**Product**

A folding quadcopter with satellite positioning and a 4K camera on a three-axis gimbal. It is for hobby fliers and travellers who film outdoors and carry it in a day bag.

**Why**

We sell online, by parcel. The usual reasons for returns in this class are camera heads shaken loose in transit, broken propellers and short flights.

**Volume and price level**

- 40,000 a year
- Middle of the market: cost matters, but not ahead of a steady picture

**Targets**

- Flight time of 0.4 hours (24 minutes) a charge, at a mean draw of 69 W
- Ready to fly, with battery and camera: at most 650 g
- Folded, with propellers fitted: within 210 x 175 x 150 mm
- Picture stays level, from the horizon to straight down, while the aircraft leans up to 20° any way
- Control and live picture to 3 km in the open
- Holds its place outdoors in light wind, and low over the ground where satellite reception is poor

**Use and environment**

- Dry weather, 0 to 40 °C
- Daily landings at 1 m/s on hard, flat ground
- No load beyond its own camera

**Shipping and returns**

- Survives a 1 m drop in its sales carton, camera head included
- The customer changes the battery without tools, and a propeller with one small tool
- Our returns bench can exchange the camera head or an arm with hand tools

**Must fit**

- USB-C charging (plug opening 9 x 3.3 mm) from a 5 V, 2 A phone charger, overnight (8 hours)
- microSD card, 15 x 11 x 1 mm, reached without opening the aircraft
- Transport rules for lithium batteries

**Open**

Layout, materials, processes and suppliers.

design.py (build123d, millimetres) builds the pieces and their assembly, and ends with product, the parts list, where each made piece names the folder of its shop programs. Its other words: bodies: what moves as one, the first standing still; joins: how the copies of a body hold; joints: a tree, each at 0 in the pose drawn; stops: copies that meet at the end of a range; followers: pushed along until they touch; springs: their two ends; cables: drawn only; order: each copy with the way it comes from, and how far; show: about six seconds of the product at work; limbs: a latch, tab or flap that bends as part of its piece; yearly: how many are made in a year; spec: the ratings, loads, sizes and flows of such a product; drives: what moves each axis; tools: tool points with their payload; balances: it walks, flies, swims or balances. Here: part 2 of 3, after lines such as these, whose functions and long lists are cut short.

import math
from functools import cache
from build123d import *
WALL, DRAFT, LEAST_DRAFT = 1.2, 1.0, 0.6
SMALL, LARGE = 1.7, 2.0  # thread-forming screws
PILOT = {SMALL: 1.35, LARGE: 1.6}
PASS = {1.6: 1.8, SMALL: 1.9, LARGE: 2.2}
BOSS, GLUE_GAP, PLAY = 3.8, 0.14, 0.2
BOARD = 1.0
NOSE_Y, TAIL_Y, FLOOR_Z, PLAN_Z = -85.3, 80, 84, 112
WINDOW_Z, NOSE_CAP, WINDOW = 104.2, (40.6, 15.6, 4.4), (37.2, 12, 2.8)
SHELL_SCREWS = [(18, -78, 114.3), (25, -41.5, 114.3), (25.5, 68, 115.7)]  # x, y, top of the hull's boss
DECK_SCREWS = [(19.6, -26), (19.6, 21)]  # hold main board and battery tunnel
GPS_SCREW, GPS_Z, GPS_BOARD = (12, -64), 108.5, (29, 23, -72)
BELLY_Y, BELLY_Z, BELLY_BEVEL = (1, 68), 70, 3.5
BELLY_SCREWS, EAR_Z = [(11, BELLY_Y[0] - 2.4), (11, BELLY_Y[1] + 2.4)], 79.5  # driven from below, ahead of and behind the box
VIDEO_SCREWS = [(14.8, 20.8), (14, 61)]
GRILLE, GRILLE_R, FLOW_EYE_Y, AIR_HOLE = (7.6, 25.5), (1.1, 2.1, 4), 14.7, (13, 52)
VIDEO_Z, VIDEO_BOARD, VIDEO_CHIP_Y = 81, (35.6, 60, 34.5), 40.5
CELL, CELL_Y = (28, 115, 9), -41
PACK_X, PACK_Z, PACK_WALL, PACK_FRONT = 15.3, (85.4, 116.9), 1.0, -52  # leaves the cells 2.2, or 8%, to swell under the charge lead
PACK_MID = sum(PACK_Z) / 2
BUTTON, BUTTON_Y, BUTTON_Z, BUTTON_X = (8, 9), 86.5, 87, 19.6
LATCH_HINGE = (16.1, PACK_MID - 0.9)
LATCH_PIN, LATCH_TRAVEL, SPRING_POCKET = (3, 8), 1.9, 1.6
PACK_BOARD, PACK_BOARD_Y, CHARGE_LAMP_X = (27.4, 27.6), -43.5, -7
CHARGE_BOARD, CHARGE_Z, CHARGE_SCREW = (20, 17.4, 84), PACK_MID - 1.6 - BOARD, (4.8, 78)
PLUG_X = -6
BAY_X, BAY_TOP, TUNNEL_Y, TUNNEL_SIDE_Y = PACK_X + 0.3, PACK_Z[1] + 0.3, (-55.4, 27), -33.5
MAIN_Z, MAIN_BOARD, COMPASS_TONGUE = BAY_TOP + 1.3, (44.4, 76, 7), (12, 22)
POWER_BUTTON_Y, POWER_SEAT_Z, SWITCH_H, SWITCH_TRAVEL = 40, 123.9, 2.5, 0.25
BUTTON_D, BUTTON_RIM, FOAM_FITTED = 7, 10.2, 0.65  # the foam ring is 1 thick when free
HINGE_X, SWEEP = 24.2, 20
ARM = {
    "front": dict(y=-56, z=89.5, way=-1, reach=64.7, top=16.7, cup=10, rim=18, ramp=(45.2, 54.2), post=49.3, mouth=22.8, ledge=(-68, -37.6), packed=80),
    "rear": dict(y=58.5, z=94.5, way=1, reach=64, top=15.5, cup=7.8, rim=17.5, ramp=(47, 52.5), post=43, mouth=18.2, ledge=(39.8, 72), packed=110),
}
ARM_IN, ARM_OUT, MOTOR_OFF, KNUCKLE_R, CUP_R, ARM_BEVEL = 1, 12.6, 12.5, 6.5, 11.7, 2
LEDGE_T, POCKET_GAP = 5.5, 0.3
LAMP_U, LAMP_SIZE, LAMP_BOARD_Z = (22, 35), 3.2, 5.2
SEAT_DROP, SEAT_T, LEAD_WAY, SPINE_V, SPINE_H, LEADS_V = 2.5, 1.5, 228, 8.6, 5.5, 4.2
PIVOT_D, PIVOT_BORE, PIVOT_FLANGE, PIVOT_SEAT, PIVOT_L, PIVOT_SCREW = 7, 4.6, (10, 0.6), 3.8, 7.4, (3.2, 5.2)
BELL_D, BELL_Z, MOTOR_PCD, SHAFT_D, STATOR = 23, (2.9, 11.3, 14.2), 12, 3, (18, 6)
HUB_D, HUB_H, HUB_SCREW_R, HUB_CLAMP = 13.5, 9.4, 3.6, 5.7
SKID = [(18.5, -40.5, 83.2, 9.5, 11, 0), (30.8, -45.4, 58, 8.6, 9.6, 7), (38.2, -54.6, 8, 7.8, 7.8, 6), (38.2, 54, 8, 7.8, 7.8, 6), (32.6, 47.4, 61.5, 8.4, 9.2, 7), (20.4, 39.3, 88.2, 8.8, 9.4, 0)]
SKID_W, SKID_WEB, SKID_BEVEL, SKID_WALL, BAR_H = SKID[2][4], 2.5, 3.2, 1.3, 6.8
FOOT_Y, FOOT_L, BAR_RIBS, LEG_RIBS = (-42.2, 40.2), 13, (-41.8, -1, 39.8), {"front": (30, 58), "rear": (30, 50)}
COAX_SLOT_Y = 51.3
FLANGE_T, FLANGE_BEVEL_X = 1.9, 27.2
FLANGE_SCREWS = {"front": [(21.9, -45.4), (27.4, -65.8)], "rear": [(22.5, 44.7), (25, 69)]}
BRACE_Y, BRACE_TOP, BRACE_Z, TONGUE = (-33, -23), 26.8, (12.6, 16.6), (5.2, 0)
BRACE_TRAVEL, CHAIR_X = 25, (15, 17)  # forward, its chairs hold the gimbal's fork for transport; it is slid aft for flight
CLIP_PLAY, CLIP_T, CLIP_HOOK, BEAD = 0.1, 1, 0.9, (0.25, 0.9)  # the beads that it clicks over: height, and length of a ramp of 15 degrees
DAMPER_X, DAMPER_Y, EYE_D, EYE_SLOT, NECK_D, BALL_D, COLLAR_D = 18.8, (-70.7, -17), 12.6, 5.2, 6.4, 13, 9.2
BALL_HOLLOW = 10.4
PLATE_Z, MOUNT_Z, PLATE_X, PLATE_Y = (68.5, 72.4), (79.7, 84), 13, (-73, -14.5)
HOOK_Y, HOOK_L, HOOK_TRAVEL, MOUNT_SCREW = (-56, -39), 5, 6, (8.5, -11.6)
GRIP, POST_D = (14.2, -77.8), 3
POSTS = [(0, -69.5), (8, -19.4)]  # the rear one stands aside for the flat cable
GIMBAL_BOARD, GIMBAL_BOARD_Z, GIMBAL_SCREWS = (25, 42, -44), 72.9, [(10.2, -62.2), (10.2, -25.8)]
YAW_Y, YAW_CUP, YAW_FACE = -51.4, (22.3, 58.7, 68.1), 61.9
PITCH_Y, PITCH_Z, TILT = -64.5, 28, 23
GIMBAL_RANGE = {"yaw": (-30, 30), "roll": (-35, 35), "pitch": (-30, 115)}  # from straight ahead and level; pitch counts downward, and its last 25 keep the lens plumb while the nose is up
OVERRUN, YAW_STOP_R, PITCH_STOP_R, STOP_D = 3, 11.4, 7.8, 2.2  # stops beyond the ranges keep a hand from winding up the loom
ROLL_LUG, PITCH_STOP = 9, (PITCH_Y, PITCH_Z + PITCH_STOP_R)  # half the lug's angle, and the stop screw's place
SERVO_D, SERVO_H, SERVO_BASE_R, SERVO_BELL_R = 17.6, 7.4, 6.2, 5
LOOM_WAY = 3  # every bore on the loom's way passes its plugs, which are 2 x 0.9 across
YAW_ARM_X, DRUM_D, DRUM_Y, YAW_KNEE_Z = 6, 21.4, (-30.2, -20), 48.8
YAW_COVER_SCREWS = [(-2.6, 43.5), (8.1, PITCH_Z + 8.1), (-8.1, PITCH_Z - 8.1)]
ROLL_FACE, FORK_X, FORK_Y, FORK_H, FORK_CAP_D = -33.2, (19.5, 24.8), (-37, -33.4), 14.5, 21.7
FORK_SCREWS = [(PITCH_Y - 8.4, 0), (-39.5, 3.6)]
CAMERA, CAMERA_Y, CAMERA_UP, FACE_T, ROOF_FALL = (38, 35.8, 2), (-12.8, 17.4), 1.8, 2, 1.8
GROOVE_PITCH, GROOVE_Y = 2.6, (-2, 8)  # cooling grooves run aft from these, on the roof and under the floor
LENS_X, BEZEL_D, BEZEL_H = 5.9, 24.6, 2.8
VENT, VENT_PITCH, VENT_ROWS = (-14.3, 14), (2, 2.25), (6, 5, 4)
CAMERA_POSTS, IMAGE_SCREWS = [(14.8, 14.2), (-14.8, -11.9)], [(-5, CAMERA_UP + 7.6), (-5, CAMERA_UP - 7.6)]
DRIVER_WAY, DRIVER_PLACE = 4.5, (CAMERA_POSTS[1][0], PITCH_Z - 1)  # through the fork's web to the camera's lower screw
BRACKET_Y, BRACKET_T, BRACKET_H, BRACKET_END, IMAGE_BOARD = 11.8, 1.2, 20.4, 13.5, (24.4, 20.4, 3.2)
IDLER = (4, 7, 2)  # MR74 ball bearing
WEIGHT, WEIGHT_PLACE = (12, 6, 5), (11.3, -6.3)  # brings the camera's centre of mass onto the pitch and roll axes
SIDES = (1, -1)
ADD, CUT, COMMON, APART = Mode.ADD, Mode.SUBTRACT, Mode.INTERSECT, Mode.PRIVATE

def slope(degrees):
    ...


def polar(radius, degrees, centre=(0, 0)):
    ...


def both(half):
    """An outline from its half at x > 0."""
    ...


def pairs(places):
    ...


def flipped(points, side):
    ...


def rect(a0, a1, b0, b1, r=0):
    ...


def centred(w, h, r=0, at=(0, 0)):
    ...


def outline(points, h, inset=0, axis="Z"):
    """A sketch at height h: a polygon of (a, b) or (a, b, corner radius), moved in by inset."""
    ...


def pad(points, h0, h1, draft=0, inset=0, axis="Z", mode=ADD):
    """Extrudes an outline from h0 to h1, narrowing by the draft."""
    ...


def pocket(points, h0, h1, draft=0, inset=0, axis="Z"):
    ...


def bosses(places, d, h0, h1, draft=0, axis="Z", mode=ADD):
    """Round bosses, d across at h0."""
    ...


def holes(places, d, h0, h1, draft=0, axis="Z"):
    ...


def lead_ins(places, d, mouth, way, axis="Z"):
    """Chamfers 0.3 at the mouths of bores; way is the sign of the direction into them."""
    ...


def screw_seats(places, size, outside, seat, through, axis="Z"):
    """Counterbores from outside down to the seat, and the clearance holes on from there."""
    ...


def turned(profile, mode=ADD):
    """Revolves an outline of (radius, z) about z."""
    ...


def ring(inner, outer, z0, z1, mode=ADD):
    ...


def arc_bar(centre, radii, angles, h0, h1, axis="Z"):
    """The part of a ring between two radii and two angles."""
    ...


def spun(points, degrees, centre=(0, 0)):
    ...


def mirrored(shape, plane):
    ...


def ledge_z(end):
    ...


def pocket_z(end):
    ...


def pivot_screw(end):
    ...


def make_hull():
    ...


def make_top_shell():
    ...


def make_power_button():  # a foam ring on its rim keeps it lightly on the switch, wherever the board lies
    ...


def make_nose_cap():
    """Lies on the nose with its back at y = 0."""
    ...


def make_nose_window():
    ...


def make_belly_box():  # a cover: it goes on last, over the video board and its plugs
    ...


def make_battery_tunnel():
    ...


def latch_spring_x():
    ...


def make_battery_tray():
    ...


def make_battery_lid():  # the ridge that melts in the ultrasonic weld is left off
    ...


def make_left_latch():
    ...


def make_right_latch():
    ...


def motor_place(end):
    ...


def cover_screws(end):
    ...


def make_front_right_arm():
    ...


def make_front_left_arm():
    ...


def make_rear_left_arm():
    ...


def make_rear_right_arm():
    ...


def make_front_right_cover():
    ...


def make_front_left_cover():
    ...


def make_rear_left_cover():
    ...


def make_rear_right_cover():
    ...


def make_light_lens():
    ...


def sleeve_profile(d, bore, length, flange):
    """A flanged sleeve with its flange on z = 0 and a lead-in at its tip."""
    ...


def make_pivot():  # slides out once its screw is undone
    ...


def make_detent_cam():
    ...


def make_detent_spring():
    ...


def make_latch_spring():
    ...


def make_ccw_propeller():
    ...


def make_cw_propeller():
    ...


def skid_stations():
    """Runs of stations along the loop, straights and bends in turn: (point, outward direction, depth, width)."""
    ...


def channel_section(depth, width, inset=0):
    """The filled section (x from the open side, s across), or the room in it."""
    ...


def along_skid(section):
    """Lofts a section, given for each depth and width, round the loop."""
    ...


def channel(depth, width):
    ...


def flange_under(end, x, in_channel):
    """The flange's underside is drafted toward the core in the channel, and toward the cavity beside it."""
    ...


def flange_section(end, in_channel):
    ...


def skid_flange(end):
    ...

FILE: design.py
@cache
def make_left_skid():
    x, bar = SKID[2][0], SKID[2][2]
    core = along_skid(lambda *size: [(max(a, 0.4), s) for a, s in channel_section(*size, SKID_WALL / 2)])
    with BuildPart() as ribs:
        for y in BAR_RIBS:
            pad(rect(y - 0.6, y + 0.6, 0, bar), x, x + 9, -LEAST_DRAFT, axis="X")
        for end, heights in LEG_RIBS.items():
            for z in heights:
                pad(rect(0, 70 * ARM[end]["way"], z - 0.65, z + 0.65), 29, 46, -LEAST_DRAFT, axis="X")
        pocket(centred(1.6, 3, 0, (COAX_SLOT_Y, LEG_RIBS["rear"][1])), 30, 38, LEAST_DRAFT, axis="X")
        pad(rect(BAR_RIBS[0], BAR_RIBS[-1], 4.2, 5.3), x + 3.8, x + 9, -LEAST_DRAFT, axis="X")
        for end in ARM:
            pad(flange_section(end, True), 0, 70 * ARM[end]["way"], axis="Y")
        add(core, mode=COMMON)
    with BuildPart() as skid:
        add(along_skid(channel))
        add(ribs.part)
        for y in FOOT_Y:
            sole = [(x + 0.2, 0), (x + SKID_W - 1, 0.08), (x + SKID_W - 0.5, bar - SKID_WEB - 0.4), (x + SKID_W - SKID_BEVEL - 0.4, bar - BAR_H + 0.6), (x + 0.2, bar - BAR_H + 0.6)]
            add(pad(sole, y - FOOT_L, y + FOOT_L, axis="Y", mode=APART) & pad(centred(FOOT_L, 20, 0, (y, 0)), x, x + 9, 2, axis="X", mode=APART))
        # At each end of the brace's travel: a stop on the bar, and a bead on its web that the clip clicks over
        (high, ramp), web = BEAD, x + SKID_W
        for stop, start, way in ((BRACE_Y[0], BRACE_Y[1], 1), (BRACE_Y[1] + BRACE_TRAVEL, BRACE_Y[0] + BRACE_TRAVEL, -1)):
            pad(rect(stop - way * 2.05, stop - way * 0.05, bar - 0.5, bar + CLIP_T), x, x + 3.3, LEAST_DRAFT, axis="X")
            pad([(web - high, start - way * ramp), (web + high, start + way * ramp), (web + high, start + way * (ramp + 0.5)), (web - high, start + way * (3 * ramp + 0.5))], bar - SKID_WEB + 0.4, bar - SKID_WEB + 1.1)
        for end in ARM:
            add(skid_flange(end))
            holes(FLANGE_SCREWS[end], PASS[LARGE], ledge_z(end) - FLANGE_T - 0.3, ledge_z(end))
    return skid.part


@cache
def make_right_skid():
    return mirrored(make_left_skid(), Plane.YZ)


def brace_half():
    """The brace seen from ahead: a beam, a hairpin that springs, and the clip round the skid's bar."""
    x, bar = SKID[2][0], SKID[2][2]
    out, knee, t = x + SKID_W + CLIP_PLAY, bar - SKID_WEB, CLIP_T
    tip = (out - CLIP_HOOK, knee - CLIP_HOOK * (BAR_H - SKID_WEB) / SKID_BEVEL)  # the band hooks under the bar's bevel only so far that it snaps on, and ends as a thumb tab
    return [(25.4, BRACE_Z[0], 2), (29.2, BRACE_TOP - 1.6), (30.6, BRACE_TOP - 1.6), (34, bar, 0), (x - 2.6, 0.4), (x - CLIP_PLAY, 0.4), (x - CLIP_PLAY, bar + 0.02), (out, bar + 0.02), (out, knee), tip, (tip[0] + 0.3, bar - BAR_H),
            (tip[0] + 0.3 + t, bar - BAR_H), (tip[0] + 0.3 + t, tip[1] - t / 3), (out + t, knee - t / 3), (out + t, bar + t, 1), (x - 0.6, bar + t), (33.2, BRACE_TOP, 1.2), (28, BRACE_TOP, 1.2), (24.6, BRACE_Z[1], 1)]


@cache
def make_skid_brace():
    front, back = BRACE_Y
    with BuildPart() as brace:
        pad(both(brace_half()), back, front, LEAST_DRAFT, axis="Y")
        for x in (-19.5, -10.5, 10.5, 19.5):  # cored from behind
            pocket(centred(7.8, 1.6, 0.4, (x, sum(BRACE_Z) / 2)), back, front + 4, LEAST_DRAFT, axis="Y")
        pad(rect(-TONGUE[0], TONGUE[0], BRACE_Z[0], BRACE_Z[0] + 2, 0.5), back, TONGUE[1], LEAST_DRAFT, axis="Y")
        # Two chairs: the fork's web lies on their seats and against their backs, which holds roll and yaw
        seat, foot = PITCH_Z - FORK_H / 2 - PLAY, BRACE_Z[1] - 0.8
        chair = [(back, foot), (back, seat + 4), (FORK_Y[1] + 0.3, seat + 3.8), (FORK_Y[1] + 0.3, seat), (FORK_Y[0] + 1, seat - 0.05), (FORK_Y[0] - 0.5, seat - 1.2), (FORK_Y[0] - 0.5, seat - 2.4), (front, foot + 0.2)]
        for side in SIDES:
            add(pad(chair, side * 10, side * 20, axis="X", mode=APART) & pad(flipped(rect(*CHAIR_X, 0, 40), side), back, FORK_Y[0] - 1, LEAST_DRAFT, axis="Y", mode=APART))
    return brace.part


# ---- Gimbal

DAMPERS = pairs([(DAMPER_X, y) for y in DAMPER_Y])


def plate_plan():
    (front, rear), (ahead, behind) = PLATE_Y, DAMPER_Y
    return both([(DAMPER_X, front), (DAMPER_X + 1, ahead + 5), (PLATE_X, ahead + 9, 5), (PLATE_X, behind - 9, 5), (DAMPER_X + 1, behind - 5), (DAMPER_X, rear)])


def tray(back, rim, web):
    """A ribbed plate with four slotted eyes; web is the face that the dampers' balls bear on."""
    way, far = math.copysign(1, rim - back), rim if web == back else back
    into = math.copysign(1, far - web)
    pad(plate_plan(), back, rim, DRAFT)
    pocket(plate_plan(), rim, back + way * WALL, DRAFT, WALL)
    bosses(DAMPERS, EYE_D, back, rim, DRAFT)
    holes(DAMPERS, COLLAR_D + 0.4, web + into * WALL, far + into, -DRAFT)
    holes(DAMPERS, NECK_D, web - into, far)
    for x, y in DAMPERS:
        heading = math.degrees(math.atan2(math.copysign(1, y - YAW_Y), math.copysign(0.75, x)))
        pocket(spun(rect(0, 8, -EYE_SLOT / 2, EYE_SLOT / 2), heading, (x, y)), far + into, web - into, -DRAFT)


def mount_ear():
    x, y = MOUNT_SCREW
    return [(x - 2.6, PLATE_Y[1] - WALL), (x + 2.6, PLATE_Y[1] - WALL), (x + 2.6, y + 2.4, 2), (x - 2.6, y + 2.4, 2)]


@cache
def make_gimbal_mount():
    low, top = MOUNT_Z
    with BuildPart() as mount:
        tray(top, low, low)
        pad(rect(-GRIP[0] / 2, GRIP[0] / 2, GRIP[1], PLATE_Y[0] + 0.8, 0.5), top, low, DRAFT)
        pocket(rect(-GRIP[0] / 2, GRIP[0] / 2, GRIP[1], PLATE_Y[0] - 0.6, 1.5), top, low + WALL, DRAFT, WALL)
        bosses(POSTS, 8.8, top, low - 0.2, DRAFT)
        holes(POSTS, 6.3, low + 0.9, top + 1, -DRAFT)
        holes(POSTS, POST_D + 1.2, low - 1, top)
        # Lugs that slide into the hull's hooks, where a ramped rib wedges each, and ears for the two screws that lock the mount
        for side in SIDES:
            for y in HOOK_Y:
                pad(flipped(rect(PLATE_X - 1, PLATE_X + 2.4, y - HOOK_L / 2, y + HOOK_L / 2, 0.5), side), top - WALL, top)
                rib = [(y - 2, top - 0.5), (y - 2, top - WALL - PLAY), (y, top - WALL - PLAY), (y + 2, top - WALL), (y + 2, top - 0.5)]
                pad(rib, side * (PLATE_X + 1), side * (PLATE_X + 2), axis="X")
            pad(flipped(mount_ear(), side), low - WALL, low)
            pad(flipped(rect(*(MOUNT_SCREW[0] + s * 2.6 for s in (-1, 1)), PLATE_Y[1] - WALL, PLATE_Y[1] - 0.1), side), low - 0.5, low + 0.5)
        holes(pairs([MOUNT_SCREW]), PASS[SMALL], low - 2, low)
    return mount.part


def stop_slot(name, centre, radius, pin, h0, h1, axis):
    """The arc in which an axis's stop pin runs; at 0 the pin stands at 90 degrees."""
    low, high = GIMBAL_RANGE[name]
    more = OVERRUN + math.degrees(pin / 2 / radius)
    return arc_bar(centre, (radius - pin / 2 - PLAY, radius + pin / 2 + PLAY), (90 - high - more, 90 - low + more), h0, h1, axis)


def servo_base_screws(centre, first):
    return [polar(SERVO_BASE_R, first + 120 * k, centre) for k in range(3)]


@cache
def make_damper_plate():
    low, top = PLATE_Z
    axis, seat = (0, YAW_Y), YAW_FACE + SERVO_H
    with BuildPart() as plate:
        tray(low, top, top)
        bosses([axis], SERVO_D + 2.2, low + 0.5, seat + 1.3)
        holes([axis], SERVO_D - 0.5, low - 1, seat)
        holes([axis], 4.5, low, top)
        holes(servo_base_screws(axis, 90), PASS[1.6], low, top)
        holes([polar(6.4, -90, axis)], LOOM_WAY, low, top)
        add(stop_slot("yaw", axis, YAW_STOP_R, STOP_D, low - 1, top, "Z"), mode=CUT)
        bosses(POSTS, POST_D + 2.6, low + 0.5, top)
        holes(POSTS, POST_D, low + 0.9, top + 1)
        lead_ins(POSTS, POST_D, top, -1)
        bosses(pairs(GIMBAL_SCREWS), BOSS - 0.2, GIMBAL_BOARD_Z, low + 0.5, -DRAFT)
        holes(pairs(GIMBAL_SCREWS), PILOT[SMALL], GIMBAL_BOARD_Z, low - 1)
    return plate.part


@cache
def make_damper():
    half, shoulder = (MOUNT_Z[0] - PLATE_Z[1]) / 2, BALL_HOLLOW / 2 - 1.2
    upper = [(2.2, half + 3.7), (COLLAR_D / 2 - 0.8, half + 3.7), (COLLAR_D / 2, half + 2.4), (COLLAR_D / 2, half + WALL), (NECK_D / 2, half + WALL), (NECK_D / 2, half), (COLLAR_D / 2, half)]
    with BuildPart() as damper:
        with BuildSketch(Plane.XZ):
            with BuildLine():
                Polyline(*upper)
                ThreePointArc(upper[-1], (BALL_D / 2, 0), (COLLAR_D / 2, -half))
                Polyline(*[(r, -z) for r, z in reversed(upper)], (2.2, 0.8 - half), (shoulder, 1.1 - half))
                ThreePointArc((shoulder, 1.1 - half), (BALL_HOLLOW / 2, 0), (shoulder, half - 1.1))
                Polyline((shoulder, half - 1.1), (2.2, half - 0.8), upper[0])
            make_face()
        revolve(axis=Axis.Z)
    return damper.part


def post_profile():  # the knurl on its foot is rolled but not drawn
    length = MOUNT_Z[0] + 2 - PLATE_Z[0] - 0.9
    r = POST_D / 2 + 0.03
    return [(0, 0), (r - 0.3, 0), (r, 0.3), (r, length), (2.5, length), (2.7, length + 0.2), (2.7, length + 0.8), (2.5, length + 1), (0, length + 1)]


@cache
def make_safety_post():
    with BuildPart() as post:
        turned(post_profile())
    return post.part


def yaw_back(offset=0):
    """The back of the yaw arm as (y, z), where its cover lies."""
    return [(-38.4 + 1.4 * offset, YAW_CUP[2]), (DRUM_Y[1] + offset, YAW_KNEE_Z + 0.4 * offset - 0.8), (DRUM_Y[1] + offset, 10)]


def yaw_front(offset=0):
    return [(DRUM_Y[0] + 0.4 + offset, 10), (DRUM_Y[0] + offset, YAW_KNEE_Z + 0.4 * offset), (-37.6 + 0.5 * offset, YAW_CUP[1] + offset), (-42, YAW_CUP[1] + offset), (-42, YAW_CUP[2])]


def yaw_strip(inset=0):
    return both([(YAW_ARM_X + 0.3 - inset, PITCH_Z), (YAW_ARM_X - 0.3 - inset, YAW_CUP[2] - inset)])


def yaw_lugs():
    for x, z in YAW_COVER_SCREWS[1:]:
        out, up = math.copysign(2.2, x), math.copysign(2.2, z - PITCH_Z)
        pad([(0, PITCH_Z), (x + 1.1 * out, PITCH_Z), (x + out, z + up, 2), (0, z + up)], -45, 0, axis="Y")


@cache
def yaw_channel(inset):
    with BuildPart() as room:
        pad(yaw_strip(inset), DRUM_Y[1] + 3, -41 + inset, LEAST_DRAFT, -0.03, axis="Y")
        pad([*yaw_front(inset), (0, YAW_CUP[2]), (0, 10)], -12, 12, axis="X", mode=COMMON)
    return room.part


def roll_notch(inner):
    """In the underside of the roll motor's drum, where the fork's lug runs."""
    half = GIMBAL_RANGE["roll"][1] + OVERRUN + ROLL_LUG
    return arc_bar((0, PITCH_Z), (inner, DRUM_D), (-90 - half, -90 + half), DRUM_Y[0] - 1, DRUM_Y[0] + 2.4, "Y")


@cache
def make_yaw_arm():
    d, low, top = YAW_CUP
    axis, drum, screws = (0, YAW_Y), (0, PITCH_Z), pairs([(SERVO_BELL_R, YAW_Y)])
    with BuildPart() as arm:
        pad(yaw_strip(), -45, 0, axis="Y")
        bosses([drum], DRUM_D, -45, 0, axis="Y")
        yaw_lugs()
        pad([*yaw_front(), *yaw_back()], -12, 12, axis="X", mode=COMMON)
        add(yaw_channel(WALL), mode=CUT)
        bosses([axis], d, low, top, DRAFT)
        holes([axis], d - 2 * WALL - 0.5, low + WALL, top + 1, -DRAFT)
        bosses(screws, 5.4, low + 0.5, YAW_FACE)
        screw_seats(screws, 1.6, low - 1, YAW_FACE - 1.3, YAW_FACE + 1, "Z")
        pocket(centred(3.6, 2.6, 0.5, (0, low + WALL + 1.4)), YAW_Y + 8, YAW_Y + 15, axis="Y")
        bosses(YAW_COVER_SCREWS[:1], 4.8, DRUM_Y[0] + 0.5, DRUM_Y[1], LEAST_DRAFT, "Y")
        holes([drum], SERVO_D + 1, DRUM_Y[0] - 1, DRUM_Y[1] + 1, -LEAST_DRAFT, "Y")
        holes(YAW_COVER_SCREWS, PILOT[SMALL], DRUM_Y[1], DRUM_Y[1] - 4.4, axis="Y")
        bosses([(0, YAW_Y + YAW_STOP_R)], STOP_D, top - 0.5, PLATE_Z[0] + WALL)
        add(roll_notch(SERVO_D / 2), mode=CUT)
    return arm.part


@cache
def make_yaw_cover():
    """Closes the yaw arm's channel and carries the roll motor."""
    drum, seat, back = (0, PITCH_Z), ROLL_FACE + SERVO_H, DRUM_Y[1] + WALL
    screws = servo_base_screws(drum, -90)
    with BuildPart() as cover:
        pad(yaw_strip(), -45, 0, axis="Y")
        bosses([drum], DRUM_D, -45, 0, axis="Y")
        yaw_lugs()
        pad([*yaw_back(), *yaw_back(WALL)[::-1]], -12, 12, axis="X", mode=COMMON)
        bosses(screws, 5.6, DRUM_Y[1] + 0.5, seat, LEAST_DRAFT, "Y")
        screw_seats(screws, 1.6, back + 1, seat + 1.3, seat - 1, "Y")
        holes(YAW_COVER_SCREWS, PASS[SMALL], DRUM_Y[1] - 1, back + 1, axis="Y")
    return cover.part


def fork_side(h0, h1, draft=0, inset=0, mode=ADD):
    """A cheek of the fork: its strip and its round end."""
    pad(rect(PITCH_Y, FORK_Y[1] + 2 * inset, PITCH_Z - FORK_H / 2, PITCH_Z + FORK_H / 2), h0, h1, draft, inset, "X", mode)
    bosses([(PITCH_Y, PITCH_Z)], FORK_CAP_D - 2 * inset, h0, h1, draft, "X", mode)


def fork_screws():
    return [(y, PITCH_Z + dz) for y, dz in FORK_SCREWS[:1]] + [(FORK_SCREWS[1][0], PITCH_Z + side * FORK_SCREWS[1][1]) for side in SIDES]


@cache
def make_fork():
    (inner, outer), (web, back) = FORK_X, FORK_Y
    hub, pitch, screws = (0, PITCH_Z), (PITCH_Y, PITCH_Z), pairs([(SERVO_BELL_R, PITCH_Z)])
    with BuildPart() as fork:
        pad(centred(2 * inner + 1, FORK_H, 0, hub), web, back, axis="Y")
        bosses([hub], DRUM_D, web, DRUM_Y[0] - 0.5, LEAST_DRAFT, "Y")
        for side in SIDES:
            fork_side(side * inner, side * outer, DRAFT)
            fork_side(side * (inner + WALL), side * (outer + 1), -DRAFT, WALL + 0.1, CUT)
        pocket(centred(2 * inner + 4, FORK_H - 2 * WALL - 0.2, 0, hub), web + WALL, DRUM_Y[0], -LEAST_DRAFT, axis="Y")
        for side in SIDES:
            pocket(rect(-inner, inner, PITCH_Y - 15, web), PITCH_Z, PITCH_Z + side * 12, -LEAST_DRAFT)
        holes([hub], SERVO_D + 1, web + WALL, DRUM_Y[0], -LEAST_DRAFT, "Y")
        holes([DRIVER_PLACE], DRIVER_WAY, web - 1, web + 2, axis="Y")
        bosses(screws, 5.4, web + 0.5, ROLL_FACE, axis="Y")
        screw_seats(screws, 1.6, web - 1, ROLL_FACE - 1.3, ROLL_FACE + 1, "Y")
        for side in SIDES:
            bosses(fork_screws(), BOSS, side * outer, side * (inner + 0.5), -DRAFT, "X")
            holes(fork_screws(), PILOT[SMALL], side * outer, side * (inner + 0.6), axis="X")
        # Pitch motor on the right, idler pin on the left
        holes(servo_base_screws(pitch, 90), PASS[1.6], -inner + 1, -inner - 2, axis="X")
        holes([polar(6.4, -90, pitch)], LOOM_WAY, -inner + 1, -inner - 2, axis="X")
        bosses([pitch], 8, inner + 0.5, inner + 2.2, axis="X")
        holes([pitch], IDLER[0] + GLUE_GAP, inner - 1, outer, axis="X")
        lead_ins([pitch], IDLER[0] + GLUE_GAP, inner + 2.2, -1, "X")
        # The roll stop's lug, and the boss of the screw whose tip is the pitch stop
        add(arc_bar(hub, (SERVO_D / 2 + 0.6, DRUM_D / 2 - 0.1), (-90 - ROLL_LUG, -90 + ROLL_LUG), DRUM_Y[0] - 1, DRUM_Y[0] + 2, "Y"))
        bosses([PITCH_STOP], BOSS, inner + 2 * SMALL, inner + 0.5, -DRAFT, "X")
        holes([PITCH_STOP], PILOT[SMALL], inner - 1, outer, axis="X")
    return fork.part


@cache
def make_fork_cover():
    outer, back = FORK_X[1], FORK_Y[1]
    with BuildPart() as cover:
        fork_side(outer, outer + 4, 4, 0.08)
        pad([(outer - 1, PITCH_Y - 13), (outer + 1.5, PITCH_Y - 13), (outer + 2.7, PITCH_Y, 40), (outer + 1.5, back + 2), (outer - 1, back + 2)], 0, 60, mode=COMMON)
        pad(centred(1.25, FORK_H - 2 * WALL - 0.5, 0, (back - 0.75, PITCH_Z)), outer + 0.5, DRUM_D / 2 + 0.4, LEAST_DRAFT, axis="X")
        screw_seats(fork_screws(), SMALL, outer + 5, outer + 0.9, outer - 1, "X")
    return cover.part


IDLER_PIN = (IDLER[0] - 0.03, LOOM_WAY, 4.9, (7, 0.6))


@cache
def make_idler_pin():
    with BuildPart() as pin:
        turned(sleeve_profile(*IDLER_PIN))
    return pin.part


# ---- Camera, about its pitch axis with the lens level

def camera_outline():
    return centred(*CAMERA, (0, CAMERA_UP))


def camera_body(back, inset=0, mode=ADD):
    """The shell's outer form, or the room in it: it narrows toward the back, and its roof falls, to pass under the yaw cup."""
    seam, (width, height, r) = CAMERA_Y[0] + FACE_T, CAMERA
    fall = ROOF_FALL * (back - seam) / (CAMERA_Y[1] - seam)
    rear = outline(centred(width, height - fall, r, (0, CAMERA_UP - fall / 2)), back, inset + slope(LEAST_DRAFT) * (back - seam), "Y")
    return loft([outline(camera_outline(), seam, inset, "Y"), rear], ruled=True, mode=mode)


def camera_skin_z(y, side):
    """The height of the shell's roof (1) or floor (-1)."""
    run = y - CAMERA_Y[0] - FACE_T
    return CAMERA_UP + side * (CAMERA[1] / 2 - slope(LEAST_DRAFT) * run) - (side > 0) * ROOF_FALL * run / (CAMERA_Y[1] - CAMERA_Y[0] - FACE_T)


def camera_wall_x(y):
    return CAMERA[0] / 2 - slope(LEAST_DRAFT) * (y - CAMERA_Y[0] - FACE_T)


def pitch_slot():
    return stop_slot("pitch", (0, 0), PITCH_STOP_R, SMALL, camera_wall_x(0) - 1.5, camera_wall_x(0) + 5, "X")


@cache
def make_camera_shell():
    back, side = CAMERA_Y[1], camera_wall_x(0)
    with BuildPart() as shell:
        camera_body(back)
        fillet(shell.faces().sort_by(Axis.Y)[-1].edges(), 1.2)
        camera_body(back - WALL, WALL, CUT)
        for face, start in zip(SIDES, GROOVE_Y):
            for k in range(-5, 6):
                ends = [centred(width, 1.2, 0, (GROOVE_PITCH * k, camera_skin_z(y, face) + face * 0.3)) for y, width in ((start, 0.8), (back + 1, 1.3))]
                loft([outline(end, y, axis="Y") for end, y in zip(ends, (start, back + 1))], ruled=True, mode=CUT)
        # Seat of the idler bearing, opening for the pitch motor and slot of the pitch stop
        pad(rect(side - 2.7, side - 0.6, -5, 5), -5, back - 0.6, -LEAST_DRAFT, axis="Y")
        holes([(0, 0)], IDLER[1] + GLUE_GAP, side - IDLER[2], side + 1, axis="X")
        holes([(0, 0)], IDLER[1] - 1.2, side - 4, side, axis="X")
        holes([(0, 0)], SERVO_D + 0.8, -side + 2, -side - 1, axis="X")
        add(pitch_slot(), mode=CUT)
        bosses(IMAGE_SCREWS, BOSS, BRACKET_Y + BRACKET_T, back - 0.5, -DRAFT, "Y")
        holes(IMAGE_SCREWS, PILOT[SMALL], BRACKET_Y, back + 1, axis="Y")
        bosses(CAMERA_POSTS, 5.8, back - 2.7, back - 0.6, axis="Y")
        screw_seats(CAMERA_POSTS, SMALL, back + 1, back - 1.5, back - 4, "Y")
    return shell.part


@cache
def make_camera_front():
    face, seam = CAMERA_Y[0], CAMERA_Y[0] + FACE_T
    lens = [(LENS_X, CAMERA_UP)]
    with BuildPart() as front:
        pad(camera_outline(), seam, face, 2, axis="Y")
        fillet(front.faces().sort_by(Axis.Y)[0].edges(), 0.9)
        pad(camera_outline(), seam, seam + 1.2, inset=WALL + 0.1, axis="Y")
        pocket(camera_outline(), seam + 1.2, face + 1.4, inset=WALL + 1.1, axis="Y")
        holes(lens, BEZEL_D - 4.5, face - 1, seam + 2, axis="Y")
        holes([(VENT[0] + k * VENT_PITCH[0], VENT[1] - row * VENT_PITCH[1]) for row, count in enumerate(VENT_ROWS) for k in range(count)], 1.25, face - 1, seam + 2, axis="Y")
        bosses(CAMERA_POSTS, BOSS - 0.2, CAMERA_Y[1] - 2.7, face + 1, -LEAST_DRAFT, "Y")
        holes(CAMERA_POSTS, PILOT[SMALL], CAMERA_Y[1], CAMERA_Y[1] - 7.2, axis="Y")
    return front.part


def bezel_profile():
    r, spigot = BEZEL_D / 2, BEZEL_D / 2 - 2.3
    return [(8.8, -1.4), (8.8, 0.9), (r - 1.5, BEZEL_H), (r - 0.5, BEZEL_H), (r, BEZEL_H - 0.5), (r, 0), (spigot, 0), (spigot, -1.4)]


@cache
def make_lens_bezel():
    with BuildPart() as bezel:
        turned(bezel_profile())
    return bezel.part


BRACKET_X, BRACKET_FRONT = -FORK_X[0] + SERVO_H, -8


@cache
def make_camera_bracket():  # ties the pitch motor to the shell and spreads the image board's heat
    x, y, t = BRACKET_X, BRACKET_Y, BRACKET_T
    with BuildPart() as bracket:
        pad([(x, BRACKET_FRONT), (x + t, BRACKET_FRONT), (x + t, y, t), (BRACKET_END, y), (BRACKET_END, y + t), (x, y + t, 2 * t)], CAMERA_UP - BRACKET_H / 2, CAMERA_UP + BRACKET_H / 2)
        holes([(side * SERVO_BELL_R, 0) for side in SIDES], PASS[1.6], x - 1, x + 2, axis="X")
        holes([(0, 0)], 3, x - 1, x + 2, axis="X")
        holes(IMAGE_SCREWS, PASS[SMALL], y - 1, y + 2, axis="Y")
    return bracket.part


@cache
def make_balance_weight():
    with BuildPart() as weight:
        pad(centred(*WEIGHT[:2]), 0, WEIGHT[2])
    return weight.part


# ---- Bare boards and the heat sink

def bare_board(width, length, corner, bores=(), d=PASS[SMALL]):
    with BuildPart() as board:
        pad(centred(width, length, corner), 0, BOARD)
        if bores:
            holes(bores, d, -1, 2)
    return board.part


MAIN_HOLES = [(x, y - MAIN_BOARD[2]) for x, y in pairs(DECK_SCREWS)]
GPS_HOLES = [(x, y - GPS_BOARD[2]) for x, y in pairs([GPS_SCREW])]
VIDEO_HOLES = [(x, y - VIDEO_BOARD[2]) for x, y in pairs(VIDEO_SCREWS)]
GIMBAL_HOLES = [(x, y - GIMBAL_BOARD[2]) for x, y in pairs(GIMBAL_SCREWS)]
GIMBAL_LOOM = (0, YAW_Y - GIMBAL_BOARD[2], 4.5)
IMAGE_HOLES = [(x - IMAGE_BOARD[2], z - CAMERA_UP) for x, z in IMAGE_SCREWS]
CHARGE_HOLES = [(x, y - CHARGE_BOARD[2]) for x, y in pairs([CHARGE_SCREW])]
LAMP_BOARD = (16.4, 6)

# Where the leads end, in each board's own coordinates
PAD_ROW, PHASE_X, LAMP_X, SUPPLY_X, GPS_PLUG_X = 35.9, (10.4, 13.1, 15.8), (18.5, 20.3), (2.5, 6.7), -4.6
NTC_PAD, COAX_PLUG, LAMP_PAD = (-0.4, -27.6), (14.5, 9.5), (-5.6, 1.3)
TAB_X, TAB_W = 7.5, 6  # the cells' foil tabs; the middle cell lies on its back, so that plus meets minus on each side in turn
CHARGE_PITCH, CHARGE_PAD_Y = 2, (11.6, -2.4)  # on the battery board, on the charge board
FLAT_PITCH, FLAT_WAYS = 0.5, {"GPS": 6, "link": 12, "gimbal": 18}
LOOM_PLUG = (-8.3, 1.8)


@cache
def make_main_board():
    x, y, (width, length) = MAIN_BOARD[0] / 2, MAIN_BOARD[1] / 2, COMPASS_TONGUE
    with BuildPart() as board:
        pad(both([(x, -y, 2), (x, y, 2), (width / 2, y, 1), (width / 2, y + length, 2)]), 0, BOARD)
        holes(MAIN_HOLES, PASS[SMALL], -1, 2)
    return board.part


@cache
def make_gps_board():
    return bare_board(*GPS_BOARD[:2], 2, GPS_HOLES)


@cache
def make_video_board():
    return bare_board(*VIDEO_BOARD[:2], 3, VIDEO_HOLES)


@cache
def make_gimbal_board():
    with BuildPart() as board:
        add(bare_board(*GIMBAL_BOARD[:2], 1, GIMBAL_HOLES))
        holes([GIMBAL_LOOM], GIMBAL_LOOM[2], -1, 2)
    return board.part


@cache
def make_image_board():
    return bare_board(*IMAGE_BOARD[:2], 1, IMAGE_HOLES)


@cache
def make_battery_board():
    return bare_board(*PACK_BOARD, 1)


@cache
def make_charge_board():
    return bare_board(*CHARGE_BOARD[:2], 1, CHARGE_HOLES)


@cache
def make_light_board():
    return bare_board(*LAMP_BOARD, 1)


SINK_W, SINK_L, SINK_H, SINK_FINS = 19, 18, 6.5, 6

def sink_section():
    pitch, points = (SINK_W - 1) / (SINK_FINS - 1), [(SINK_W / 2, 0), (-SINK_W / 2, 0)]
    for k in range(SINK_FINS):
        x = -SINK_W / 2 + k * pitch
        points += [(x, 1.5)] * bool(k) + [(x, SINK_H), (x + 1, SINK_H)] + [(x + 1, 1.5)] * (k < SINK_FINS - 1)
    return points


@cache
def make_heat_sink():
    with BuildPart() as sink:
        pad(sink_section(), -SINK_L / 2, SINK_L / 2, axis="Y")
    return sink.part


# ---- Bought parts

def block(w, length, h, r=0):
    with BuildPart() as part:
        pad(centred(w, length, r), 0, h)
    return part.part


def annulus(inner, outer, z0, z1):
    with BuildPart() as part:
        ring(inner, outer, z0, z1)
    return part.part


def wound_stator(teeth, bore, outside, z0, z1, overhang):
    """Toothed laminations with a coil on each tooth."""
    r, coil_w = outside / 2, 2.6 * (bore / 2 + 1.2) * math.sin(math.pi / teeth) * 0.7
    with BuildPart() as stator:
        ring(outside - 1, outside, z0, z1)
        for k in range(teeth):
            pocket(spun(rect(r - 1, r + 1, -0.4, 0.4), (k + 0.5) * 360 / teeth), z0 - 1, z1 + 1)
        ring(bore, bore + 2.4, z0, z1)
        winding = pad(centred(coil_w, z1 - z0 + 2 * overhang, overhang, (0, (z0 + z1) / 2)), bore / 2 + 1, r - 0.5, axis="X", mode=APART)
        add([winding.rotate(Axis.Z, k * 360 / teeth) for k in range(teeth)])
    return stator.part


def magnet_ring(poles, inner, outer, z0, z1):
    with BuildPart() as magnets:
        ring(inner, outer, z0, z1)
        for k in range(poles):
            pocket(spun(rect(0, outer / 2 - 0.3, -0.3, 0.3), k * 360 / poles), z0 - 1, z1 + 1)
    return magnets.part


MOTOR_HOLES = [polar(MOTOR_PCD / 2, 45 + 90 * k) for k in range(4)]
MOTOR_BEARINGS = (1.3, 8.7)


@cache
def make_motor_base():
    with BuildPart() as base:
        turned([(3.4, 0), (9.2, 0), (9.2, 2.4), (4, 2.4), (4, 11.2), (3, 11.2), (3, 8.7), (2.5, 8.7), (2.5, 3.8), (3, 3.8), (3, 1.3), (3.4, 1.3)])
        holes(MOTOR_HOLES, 2, -1, 3)
        for k in range(4):
            pocket(spun(rect(5.4, 10, -2.3, 2.3, 1), 90 * k), -1, 3)
    return base.part


@cache
def make_motor_stator():
    return wound_stator(12, 8, STATOR[0], 4.4, 4.4 + STATOR[1], 0.9)


@cache
def make_motor_bell():
    r, (skirt, shoulder, top) = BELL_D / 2, BELL_Z
    with BuildPart() as bell:
        turned([(0, 0.2), (SHAFT_D / 2, 0.2), (SHAFT_D / 2, 0.65), (1.15, 0.65), (1.15, 1.27), (SHAFT_D / 2, 1.27), (SHAFT_D / 2, 11.25), (2, 11.25), (2, 11.7), (5, 11.7), (5.6, 12.6), (r - 1.6, 12.6), (r - 0.7, shoulder), (r - 0.7, skirt),
                (r, skirt), (r, shoulder + 0.6), (r - 0.5, top - 0.9), (r - 1.6, top), (SHAFT_D / 2, top), (SHAFT_D / 2, top + 2.5), (0, top + 2.5)])
        for k in range(10):
            pocket(spun([(7.4, -1.3), (r + 1, -2.5), (r + 1, 2.5), (7.4, 1.3)], 36 * k + 18), shoulder, top + 1)
        holes([(0, side * HUB_SCREW_R) for side in SIDES], 2, 11.5, top + 1)
    return bell.part


@cache
def make_motor_magnets():
    return magnet_ring(14, STATOR[0] + 0.5, BELL_D - 1.4, 4.2, 10.6)


@cache
def make_motor_bearing():
    return annulus(SHAFT_D, 6, 0, 2.5)


@cache
def make_motor_clip():
    with BuildPart() as clip:
        ring(2.3, 5.6, 0.67, 1.25)
        pocket([(0, -0.7), (3, -1.6), (3, 1.6), (0, 0.7)], 0, 2)
    return clip.part


SERVO_BEARINGS = (0.3, 3.4)


@cache
def make_servo_base():
    with BuildPart() as base:
        turned([(3.5, 0), (8.5, 0), (8.5, 1.7), (4, 1.7), (4, 5.4), (3.5, 5.4), (3.5, 3.4), (3, 3.4), (3, 2.3), (3.5, 2.3)])
        holes(servo_base_screws((0, 0), 0), 1.6, -1, 2)
        holes([polar(6.4, 180)], LOOM_WAY, -1, 2)
    return base.part


@cache
def make_servo_hall_board():
    with BuildPart() as board:
        ring(8, 15.6, 1.7, 2.1)
        holes(servo_base_screws((0, 0), 0), 2, 0, 3)
        holes([polar(6.4, 180)], 2.2, 0, 3)
    return board.part


@cache
def make_servo_stator():
    return wound_stator(9, 8, 14, 2.8, 4.8, 0.5)


@cache
def make_servo_bell():
    r = SERVO_D / 2
    with BuildPart() as bell:
        turned([(LOOM_WAY / 2, 0.2), (2, 0.2), (2, 5.45), (2.5, 5.45), (2.5, 5.6), (r - 0.5, 5.6), (r - 0.5, 2.2), (r, 2.2), (r, SERVO_H - 0.4), (r - 0.4, SERVO_H), (LOOM_WAY / 2, SERVO_H)])
        holes([(0, side * SERVO_BELL_R) for side in SIDES], 1.6, 5, SERVO_H + 1)
    return bell.part


@cache
def make_servo_magnets():
    return magnet_ring(12, 14.4, SERVO_D - 1, 2.4, 5.2)


@cache
def make_servo_bearing():
    return annulus(4, 7, 0, 2)


LENS_L = BRACKET_Y - BOARD - CAMERA_Y[0]


@cache
def make_lens_barrel():
    """Image sensor in its holder, with an M12 x 0.5 lens."""
    with BuildPart() as lens:
        pad(centred(15, 15, 2), 0, 4)
        turned([(0, 4), (7, 4), (7, 11), (6, 11), (6, 17), (8.6, 19), (8.6, LENS_L + 0.6), (6.9, LENS_L + 0.6), (6.9, LENS_L + 0.36), (7.4, LENS_L + 0.12), (7.4, LENS_L - 1), (0, LENS_L - 1)])
    return lens.part


@cache
def make_lens_glass():
    with BuildPart() as glass:
        with BuildSketch(Plane.XZ):
            with BuildLine():
                Polyline((0, LENS_L + 1.7), (0, LENS_L - 1), (7.4, LENS_L - 1), (7.4, LENS_L + 0.1))
                RadiusArc((7.4, LENS_L + 0.1), (0, LENS_L + 1.7), -17.9)
            make_face()
        revolve(axis=Axis.Z)
    return glass.part


PLUG_L = PACK_BOARD_Y - BOARD - PACK_FRONT


@cache
def make_battery_socket():
    with BuildPart() as socket:
        pad(centred(9, 12, 0.5), 0, PLUG_L)
        for k in range(-1, 2):
            pocket(centred(5.2, 0.8, 0, (0, 3.4 * k)), 1.5, PLUG_L)
    return socket.part


@cache
def make_contact_block():
    """Blades toward +z, its flange against the outside of the tunnel's front wall."""
    with BuildPart() as contacts:
        pad(centred(9, 23, 1), -4, 0)
        pad(centred(9, 12, 0.5), 0, PACK_FRONT - TUNNEL_Y[0] - 0.5)
        for k in range(-1, 2):
            pad(centred(5, 0.8, 0, (0, 3.4 * k)), 1.6, 9)
        holes([(0, 9 * side) for side in SIDES], 2, -4, 0)
    return contacts.part


@cache
def make_power_switch():
    with BuildPart() as switch:
        pad(centred(4.2, 3.2), 0, 1.8)
        pocket(centred(2.7, 2.1, 0.8), 0.8, 2)
    return switch.part


@cache
def make_dowel(d, length):
    with BuildPart() as dowel:
        turned([(0, 0), (d / 2 - 0.3, 0), (d / 2, 0.3), (d / 2, length - 0.3), (d / 2 - 0.3, length), (0, length)])
    return dowel.part


@cache
def make_screw(d, length, socket=False):
    r, high = (1.9, 2) if socket else (0.95 * d, 0.82 * d)
    with BuildPart() as screw:
        turned([(0, -length), (d / 2 - 0.2, -length), (d / 2, 0.25 - length), (d / 2, 0), (r, 0), (r, high, 0.2 if socket else 0.4 * d), (0, high)])
        if socket:
            pocket([polar(0.87, 60 * k) for k in range(6)], high - 1.1, high)
        else:
            for turn in (0, 90):
                pocket(spun(centred(d, 0.22 * d), turn), high - 0.4 * d, high)
    return screw.part


# ---- Where things stand

CORNERS = {"front right": ("front", -1), "front left": ("front", 1), "rear right": ("rear", -1), "rear left": ("rear", 1)}
PROPELLER_HEADING = {"front right": 8, "front left": -36, "rear right": -36, "rear left": 54}


def hand(corner):
    """1 for the arms that are built as drawn, whose rotors turn counter-clockwise; -1 for their mirror images."""
    end, side = CORNERS[corner]
    return side * ARM[end]["way"]


def heading(corner):
    end, side = CORNERS[corner]
    return 90 - side * (90 - ARM[end]["way"] * SWEEP)


def on_arm(corner, u=0, v=0, z=0):
    end, side = CORNERS[corner]
    return Pos(side * HINGE_X, ARM[end]["y"], ARM[end]["z"]) * Rot(0, 0, heading(corner)) * Pos(u, hand(corner) * v, z)


def on_hinge(corner, z):
    return Pos(on_arm(corner, z=z).position)


def on_motor(corner, z=0):
    end = CORNERS[corner][0]
    return on_arm(corner, *motor_place(end), ARM[end]["rim"] - SEAT_DROP + z) * Rot(0, 0, hand(corner) * LEAD_WAY)


def on_rotor(corner, z=0):
    return Pos(on_motor(corner, z).position) * Rot(0, 0, PROPELLER_HEADING[corner])


def facing(point, way, x_dir=None):
    return Location(Plane(origin=point, x_dir=x_dir, z_dir=way))


def antenna_place(side):
    """On the inner wall of the rear leg's channel, between two ribs."""
    (low, out, *_), (high, *_) = skid_stations()[-3]
    middle = low + (high - low) * ((sum(LEG_RIBS["rear"]) / 2 - low.Z) / (high.Z - low.Z)) + Vector(3, 0, 0) + out * (SKID_WALL + 3 * slope(1.5) + 0.03)
    along = (high - low).normalized()
    normal = along.cross(Vector(1, 0, 0) + out * slope(1.5)).normalized()
    flip = lambda v: Vector(side * v.X, v.Y, v.Z)
    return facing(flip(middle), flip(normal), flip(along))


DOWN = Rot(180, 0, 0)
ON_NOSE = Pos(0, NOSE_Y + slope(DRAFT) * (PLAN_Z - WINDOW_Z), WINDOW_Z) * Rot(DRAFT, 0, 0)
ON_MAIN = Pos(0, MAIN_BOARD[2], MAIN_Z)
ON_GPS = Pos(0, GPS_BOARD[2], GPS_Z)
ON_VIDEO = Pos(0, VIDEO_BOARD[2], VIDEO_Z) * Rot(0, 180, 0)
ON_PACK = Pos(0, PACK_BOARD_Y, PACK_MID) * Rot(90, 0, 0)
ON_CHARGE = Pos(0, CHARGE_BOARD[2], CHARGE_Z)
ON_LATCH_SPRINGS = [facing((side * latch_spring_x(), BUTTON_Y, BUTTON_Z), (side, 0, 0)) for side in SIDES]
ON_CONTACTS = Pos(PLUG_X, TUNNEL_Y[0], PACK_MID) * Rot(-90, 0, 0)
ON_CAMERA = Pos(0, PITCH_Y, PITCH_Z) * Rot(TILT, 0, 0)
ON_IMAGE = ON_CAMERA * Pos(IMAGE_BOARD[2], BRACKET_Y, CAMERA_UP) * Rot(90, 0, 0)
ON_LENS = ON_IMAGE * Pos(LENS_X - IMAGE_BOARD[2], 0, BOARD)
ON_WEIGHT = ON_CAMERA * Pos(*WEIGHT_PLACE, camera_skin_z(WEIGHT_PLACE[1], -1) + WALL) * Rot(LEAST_DRAFT, 0, 0)
ON_IDLER = ON_CAMERA * Pos(camera_wall_x(0) - IDLER[2], 0, 0) * Rot(0, 90, 0)
ON_PIN = facing((FORK_X[0] + 2.2, PITCH_Y, PITCH_Z), (1, 0, 0))
ABOUT_ROLL = Pos(0, 0, PITCH_Z) * Rot(0, 180, 0) * Pos(0, 0, -PITCH_Z)
SERVOS = [facing((0, YAW_Y, YAW_FACE + SERVO_H), (0, 0, -1), (0, 1, 0)), facing((0, ROLL_FACE + SERVO_H, PITCH_Z), (0, -1, 0), (0, 0, -1)), facing((-FORK_X[0], PITCH_Y, PITCH_Z), (1, 0, 0), (0, 0, 1))]
SERVO_BELLS = [SERVOS[0], SERVOS[1], SERVOS[2] * Rot(0, 0, TILT)]
FRONT_ARMS = ("front right", "front left")
SENSOR_H, CHIP_H = 7, 1.3
BOOT_L = VIDEO_Z - BOARD - 3 - BELLY_Z - WALL  # a soft boot joins each transducer to its grille, so that one doesn't hear the other
CELL_Z = [PACK_Z[0] + PACK_WALL + k * CELL[2] for k in range(3)]
ON_SWITCH = Pos(0, POWER_BUTTON_Y, MAIN_Z + BOARD)


if __name__ == "__main__":
    end_of = {corner: end for corner, (end, _) in CORNERS.items()}
    short, medium, long = (make_screw(SMALL, length) for length in (4, 5, 6))
    m16, m2, cell = make_screw(1.6, 3), make_screw(2, 4), block(*CELL, 1)
    sonar, boot, antenna = annulus(0.8, 10, 0, SENSOR_H), annulus(9.9, 11.5, 0, BOOT_L), block(16, 3.6, 0.5)
    assembly = Compound(children=[
        Location() * make_hull(),  # Hull-1
        Location() * make_top_shell(),  # Top shell-1
        Location() * make_belly_box(),  # Belly box-1
        ON_NOSE * make_nose_cap(),  # Nose cap-1
        ON_NOSE * make_nose_window(),  # Nose window-1
        Location() * make_battery_tunnel(),  # Battery tunnel-1
        ON_CONTACTS * make_contact_block(),  # Contact block-1
        *[ON_CONTACTS * Pos(0, 9 * side, 1.44 - 9 * side * slope(LEAST_DRAFT)) * m2 for side in SIDES],  # Contact screw
        *[Pos(side * x, y, top + WALL) * medium for x, y, top in SHELL_SCREWS for side in SIDES],  # Shell screw
        ON_MAIN * make_main_board(),  # Main board-1
        *[Pos(x, y, MAIN_Z + BOARD) * long for x, y in pairs(DECK_SCREWS)],  # Deck screw
        ON_SWITCH * make_power_switch(),  # Power switch-1
        ON_SWITCH * Pos(0, 0, 0.8 + SWITCH_TRAVEL) * block(2.6, 2, SWITCH_H - 0.8 - SWITCH_TRAVEL, 0.8),  # Power switch key-1
        Pos(0, POWER_BUTTON_Y, POWER_SEAT_Z) * make_power_button(),  # Power button-1
        Pos(0, POWER_BUTTON_Y, POWER_SEAT_Z - FOAM_FITTED) * annulus(BUTTON_D + 2 * PLAY, BUTTON_RIM, 0, FOAM_FITTED),  # Button foam-1
        ON_GPS * make_gps_board(),  # GPS board-1
        ON_GPS * Pos(0, 0, BOARD) * block(18, 18, 4, 1.5),  # GPS antenna-1
        *[Pos(x, y, GPS_Z + BOARD) * medium for x, y in pairs([GPS_SCREW])],  # GPS screw
        ON_VIDEO * make_video_board(),  # Video board-1
        Pos(0, VIDEO_CHIP_Y, VIDEO_Z - BOARD) * DOWN * block(12, 12, CHIP_H),  # Video processor-1
        Pos(0, VIDEO_CHIP_Y, VIDEO_Z - BOARD - CHIP_H) * DOWN * make_heat_sink(),  # Heat sink-1
        *[Pos(x, y, VIDEO_Z - BOARD) * DOWN * sonar for x, y in pairs([GRILLE])],  # Height sensor
        *[Pos(x, y, BELLY_Z + WALL) * boot for x, y in pairs([GRILLE])],  # Sensor boot
        Pos(0, FLOW_EYE_Y, VIDEO_Z - BOARD) * DOWN * block(7, 7, SENSOR_H + 1.5, 2.5),  # Flow camera-1
        *[Pos(x, y, VIDEO_Z - BOARD) * DOWN * medium for x, y in pairs(VIDEO_SCREWS)],  # Video board screw
        *[Pos(x, y, EAR_Z - WALL) * DOWN * medium for x, y in pairs(BELLY_SCREWS)],  # Belly screw
        Location() * make_battery_tray(),  # Battery tray-1
        Location() * make_battery_lid(),  # Battery lid-1
        *[Pos(0, CELL_Y + CELL[1] / 2, z) * cell for z in CELL_Z],  # Cell
        ON_PACK * make_battery_board(),  # Battery board-1
        ON_PACK * Pos(PLUG_X, 0, BOARD) * make_battery_socket(),  # Battery socket-1
        ON_CHARGE * make_charge_board(),  # Charge board-1
        *[ON_CHARGE * Pos(*p, BOARD) * medium for p in CHARGE_HOLES],  # Charge board screw
        Location() * make_left_latch(),  # Left latch-1
        Location() * make_right_latch(),  # Right latch-1
        *[place * make_latch_spring() for place in ON_LATCH_SPRINGS],  # Latch spring
        *[place * make_dowel(*LATCH_PIN) for place in ON_LATCH_SPRINGS],  # Latch pin
        on_arm("front right") * make_front_right_arm(),  # Front right arm-1
        on_arm("front left") * make_front_left_arm(),  # Front left arm-1
        on_arm("rear right") * make_rear_right_arm(),  # Rear right arm-1
        on_arm("rear left") * make_rear_left_arm(),  # Rear left arm-1
        on_arm("front right") * make_front_right_cover(),  # Front right cover-1
        on_arm("front left") * make_front_left_cover(),  # Front left cover-1
        on_arm("rear right") * make_rear_right_cover(),  # Rear right cover-1
        on_arm("rear left") * make_rear_left_cover(),  # Rear left cover-1
        *[on_arm(c, *p, ARM[end_of[c]]["top"] - SPINE_H + 1) * medium for c in CORNERS for p in cover_screws(end_of[c])],  # Cover screw
        *[on_arm(c, sum(LAMP_U) / 2, ARM_OUT - LAMP_SIZE) * Rot(0, 0, 90 - 90 * hand(c)) * make_light_lens() for c in FRONT_ARMS],  # Light lens
        *[on_arm(c, sum(LAMP_U) / 2, 8, LAMP_BOARD_Z + BOARD) * DOWN * make_light_board() for c in FRONT_ARMS],  # Light board
        *[on_hinge(c, ARM[end_of[c]]["top"] + POCKET_GAP + PIVOT_SEAT) * make_pivot() for c in CORNERS],  # Pivot
        *[on_hinge(c, ARM[end_of[c]]["top"] + POCKET_GAP + PIVOT_SEAT) * annulus(3.9, PIVOT_BORE + 0.2, -PIVOT_L, PIVOT_FLANGE[1]) for c in CORNERS],  # Wire sleeve
        *[Pos(side * pivot_screw(end)[0], pivot_screw(end)[1], pocket_z(end)[1] + PIVOT_SEAT + PIVOT_FLANGE[1]) * short for end, side in CORNERS.values()],  # Pivot screw
        *[on_hinge(c, 0) * make_detent_cam() for c in CORNERS],  # Detent cam
        *[on_hinge(c, -LEDGE_T) * make_detent_spring() for c in CORNERS],  # Detent spring
        *[on_motor(c) * make_motor_base() for c in CORNERS],  # Motor base
        *[on_motor(c) * make_motor_stator() for c in CORNERS],  # Motor stator
        *[on_motor(c, z) * make_motor_bearing() for c in CORNERS for z in MOTOR_BEARINGS],  # Motor bearing
        *[on_rotor(c) * make_motor_bell() for c in CORNERS],  # Motor bell
        *[on_rotor(c) * make_motor_magnets() for c in CORNERS],  # Motor magnets
        *[on_rotor(c) * make_motor_clip() for c in CORNERS],  # Motor clip
        *[on_motor(c, -SEAT_T) * Pos(*p) * DOWN * m2 for c in CORNERS for p in MOTOR_HOLES],  # Motor screw
        *[on_rotor(c, BELL_Z[2]) * make_ccw_propeller() for c in CORNERS if hand(c) > 0],  # CCW propeller
        *[on_rotor(c, BELL_Z[2]) * make_cw_propeller() for c in CORNERS if hand(c) < 0],  # CW propeller
        *[on_rotor(c, BELL_Z[2] + HUB_CLAMP) * Pos(0, side * HUB_SCREW_R) * make_screw(2, 8, True) for c in CORNERS for side in SIDES],  # Propeller screw
        Location() * make_left_skid(),  # Left skid-1
        Location() * make_right_skid(),  # Right skid-1
        *[Pos(side * x, y, flange_under(end, x, k == 0) - 0.01) * DOWN * make_screw(LARGE, 6) for side in SIDES for end in ARM for k, (x, y) in enumerate(FLANGE_SCREWS[end])],  # Skid screw
        *[antenna_place(side) * antenna for side in SIDES],  # Wi-Fi antenna
        Location() * make_skid_brace(),  # Skid brace-1
        Location() * make_gimbal_mount(),  # Gimbal mount-1
        *[Pos(x, y, MOUNT_Z[0] - WALL) * DOWN * medium for x, y in pairs([MOUNT_SCREW])],  # Mount screw
        Location() * make_damper_plate(),  # Damper plate-1
        *[Pos(x, y, (PLATE_Z[1] + MOUNT_Z[0]) / 2) * make_damper() for x, y in DAMPERS],  # Damper
        *[Pos(x, y, PLATE_Z[0] + 0.9) * make_safety_post() for x, y in POSTS],  # Safety post
        Pos(0, GIMBAL_BOARD[2], GIMBAL_BOARD_Z) * make_gimbal_board(),  # Gimbal board-1
        *[Pos(x, y, GIMBAL_BOARD_Z + BOARD) * medium for x, y in pairs(GIMBAL_SCREWS)],  # Gimbal board screw
        *[place * make_servo_base() for place in SERVOS],  # Gimbal motor base
        *[place * make_servo_hall_board() for place in SERVOS],  # Gimbal motor Hall board
        *[place * make_servo_stator() for place in SERVOS],  # Gimbal motor stator
        *[place * Pos(0, 0, z) * make_servo_bearing() for place in SERVOS for z in SERVO_BEARINGS],  # Gimbal motor bearing
        *[place * make_servo_bell() for place in SERVO_BELLS],  # Gimbal motor bell
        *[place * make_servo_magnets() for place in SERVO_BELLS],  # Gimbal motor magnets
        *[place * Pos(*p, -t) * DOWN * m16 for place, t in zip(SERVOS, (1.3, 1.3, WALL)) for p in servo_base_screws((0, 0), 0)],  # Stator screw
        *[place * Pos(0, side * SERVO_BELL_R, SERVO_H + t) * m16 for place, t in zip(SERVO_BELLS, (1.3, 1.3, BRACKET_T)) for side in SIDES],  # Bell screw
        Location() * make_yaw_arm(),  # Yaw arm-1
        Location() * make_yaw_cover(),  # Yaw cover-1
        *[facing((x, DRUM_Y[1] + WALL, z), (0, 1, 0)) * medium for x, z in YAW_COVER_SCREWS],  # Yaw cover screw
        Location() * make_fork(),  # Fork-1
        *[place * make_fork_cover() for place in (Location(), ABOUT_ROLL)],  # Fork cover
        *[facing((side * (FORK_X[1] + 0.9), y, z), (side, 0, 0)) * medium for side in SIDES for y, z in fork_screws()],  # Fork cover screw
        facing((FORK_X[0] + 2 * SMALL, *PITCH_STOP), (1, 0, 0)) * medium,  # Pitch stop screw-1
        ON_PIN * make_idler_pin(),  # Idler pin-1
        ON_PIN * annulus(2.4, IDLER_PIN[1] + 0.1, -IDLER_PIN[2], IDLER_PIN[3][1]),  # Loom sleeve-1
        ON_IDLER * annulus(IDLER[0], 5.2, 0, IDLER[2]),  # Idler inner ring-1
        ON_IDLER * annulus(5.24, IDLER[1], 0, IDLER[2]),  # Idler outer ring-1
        ON_CAMERA * make_camera_shell(),  # Camera shell-1
        ON_CAMERA * make_camera_front(),  # Camera front-1
        ON_CAMERA * Pos(LENS_X, CAMERA_Y[0], CAMERA_UP) * Rot(90, 0, 0) * make_lens_bezel(),  # Lens bezel-1
        ON_CAMERA * make_camera_bracket(),  # Camera bracket-1
        ON_WEIGHT * make_balance_weight(),  # Balance weight-1
        ON_IMAGE * make_image_board(),  # Image board-1
        ON_LENS * make_lens_barrel(),  # Lens barrel-1
        ON_LENS * make_lens_glass(),  # Lens glass-1
        *[ON_IMAGE * Pos(*p, BOARD) * long for p in IMAGE_HOLES],  # Image screw
        *[ON_CAMERA * facing((x, CAMERA_Y[1] - 1.5, z), (0, 1, 0)) * medium for x, z in CAMERA_POSTS],  # Camera screw
    ])


# ---- The product

def at(place):
    return [round(v, 3) for v in place.position]


def way_of(place, local=(0, 0, 1)):
    return [round(v, 4) for v in (place * Pos(*local)).position - place.position]


def latch_hinge(side):
    return [side * LATCH_HINGE[0], BUTTON_Y, LATCH_HINGE[1]]


def some(name, first, last=None):
    return [f"{name}-{k}" for k in range(first, (last or first) + 1)]


def share(name, n, each):
    """The copies that belong to the nth arm, motor or side."""
    return some(name, each * (n - 1) + 1, each * n)


def put(copies, way=None, travel=30, **more):
    step = {"put": [copies] if isinstance(copies, str) else copies, **more}
    return {**step, "from": way, "travel": travel} if way else step


def made(name, material, finish, **more):
    return name, {"folder": name.lower().replace(" ", "_"), "material": material, "finish": finish, **more}


def bought(name, what, material=None, finish=None, grams=None, **more):
    given = {"bought": what, "material": material, "finish": finish, "grams": grams, **more}
    return name, {key: value for key, value in given.items() if value}


def tapped(d, pitch, places, z0, z1):
    return [{"male": False, "d": d, "pitch": pitch, "from": [*p, z0], "to": [*p, z1]} for p in places]


GREY, BLACK, DARK_STEEL, AMBER = "#4a4e58 plastic", "black plastic", "blackened steel", "#b8741a"
MOTOR = "brushless outrunner motor 1806, 1500 KV, 11.1 V, 6 A"
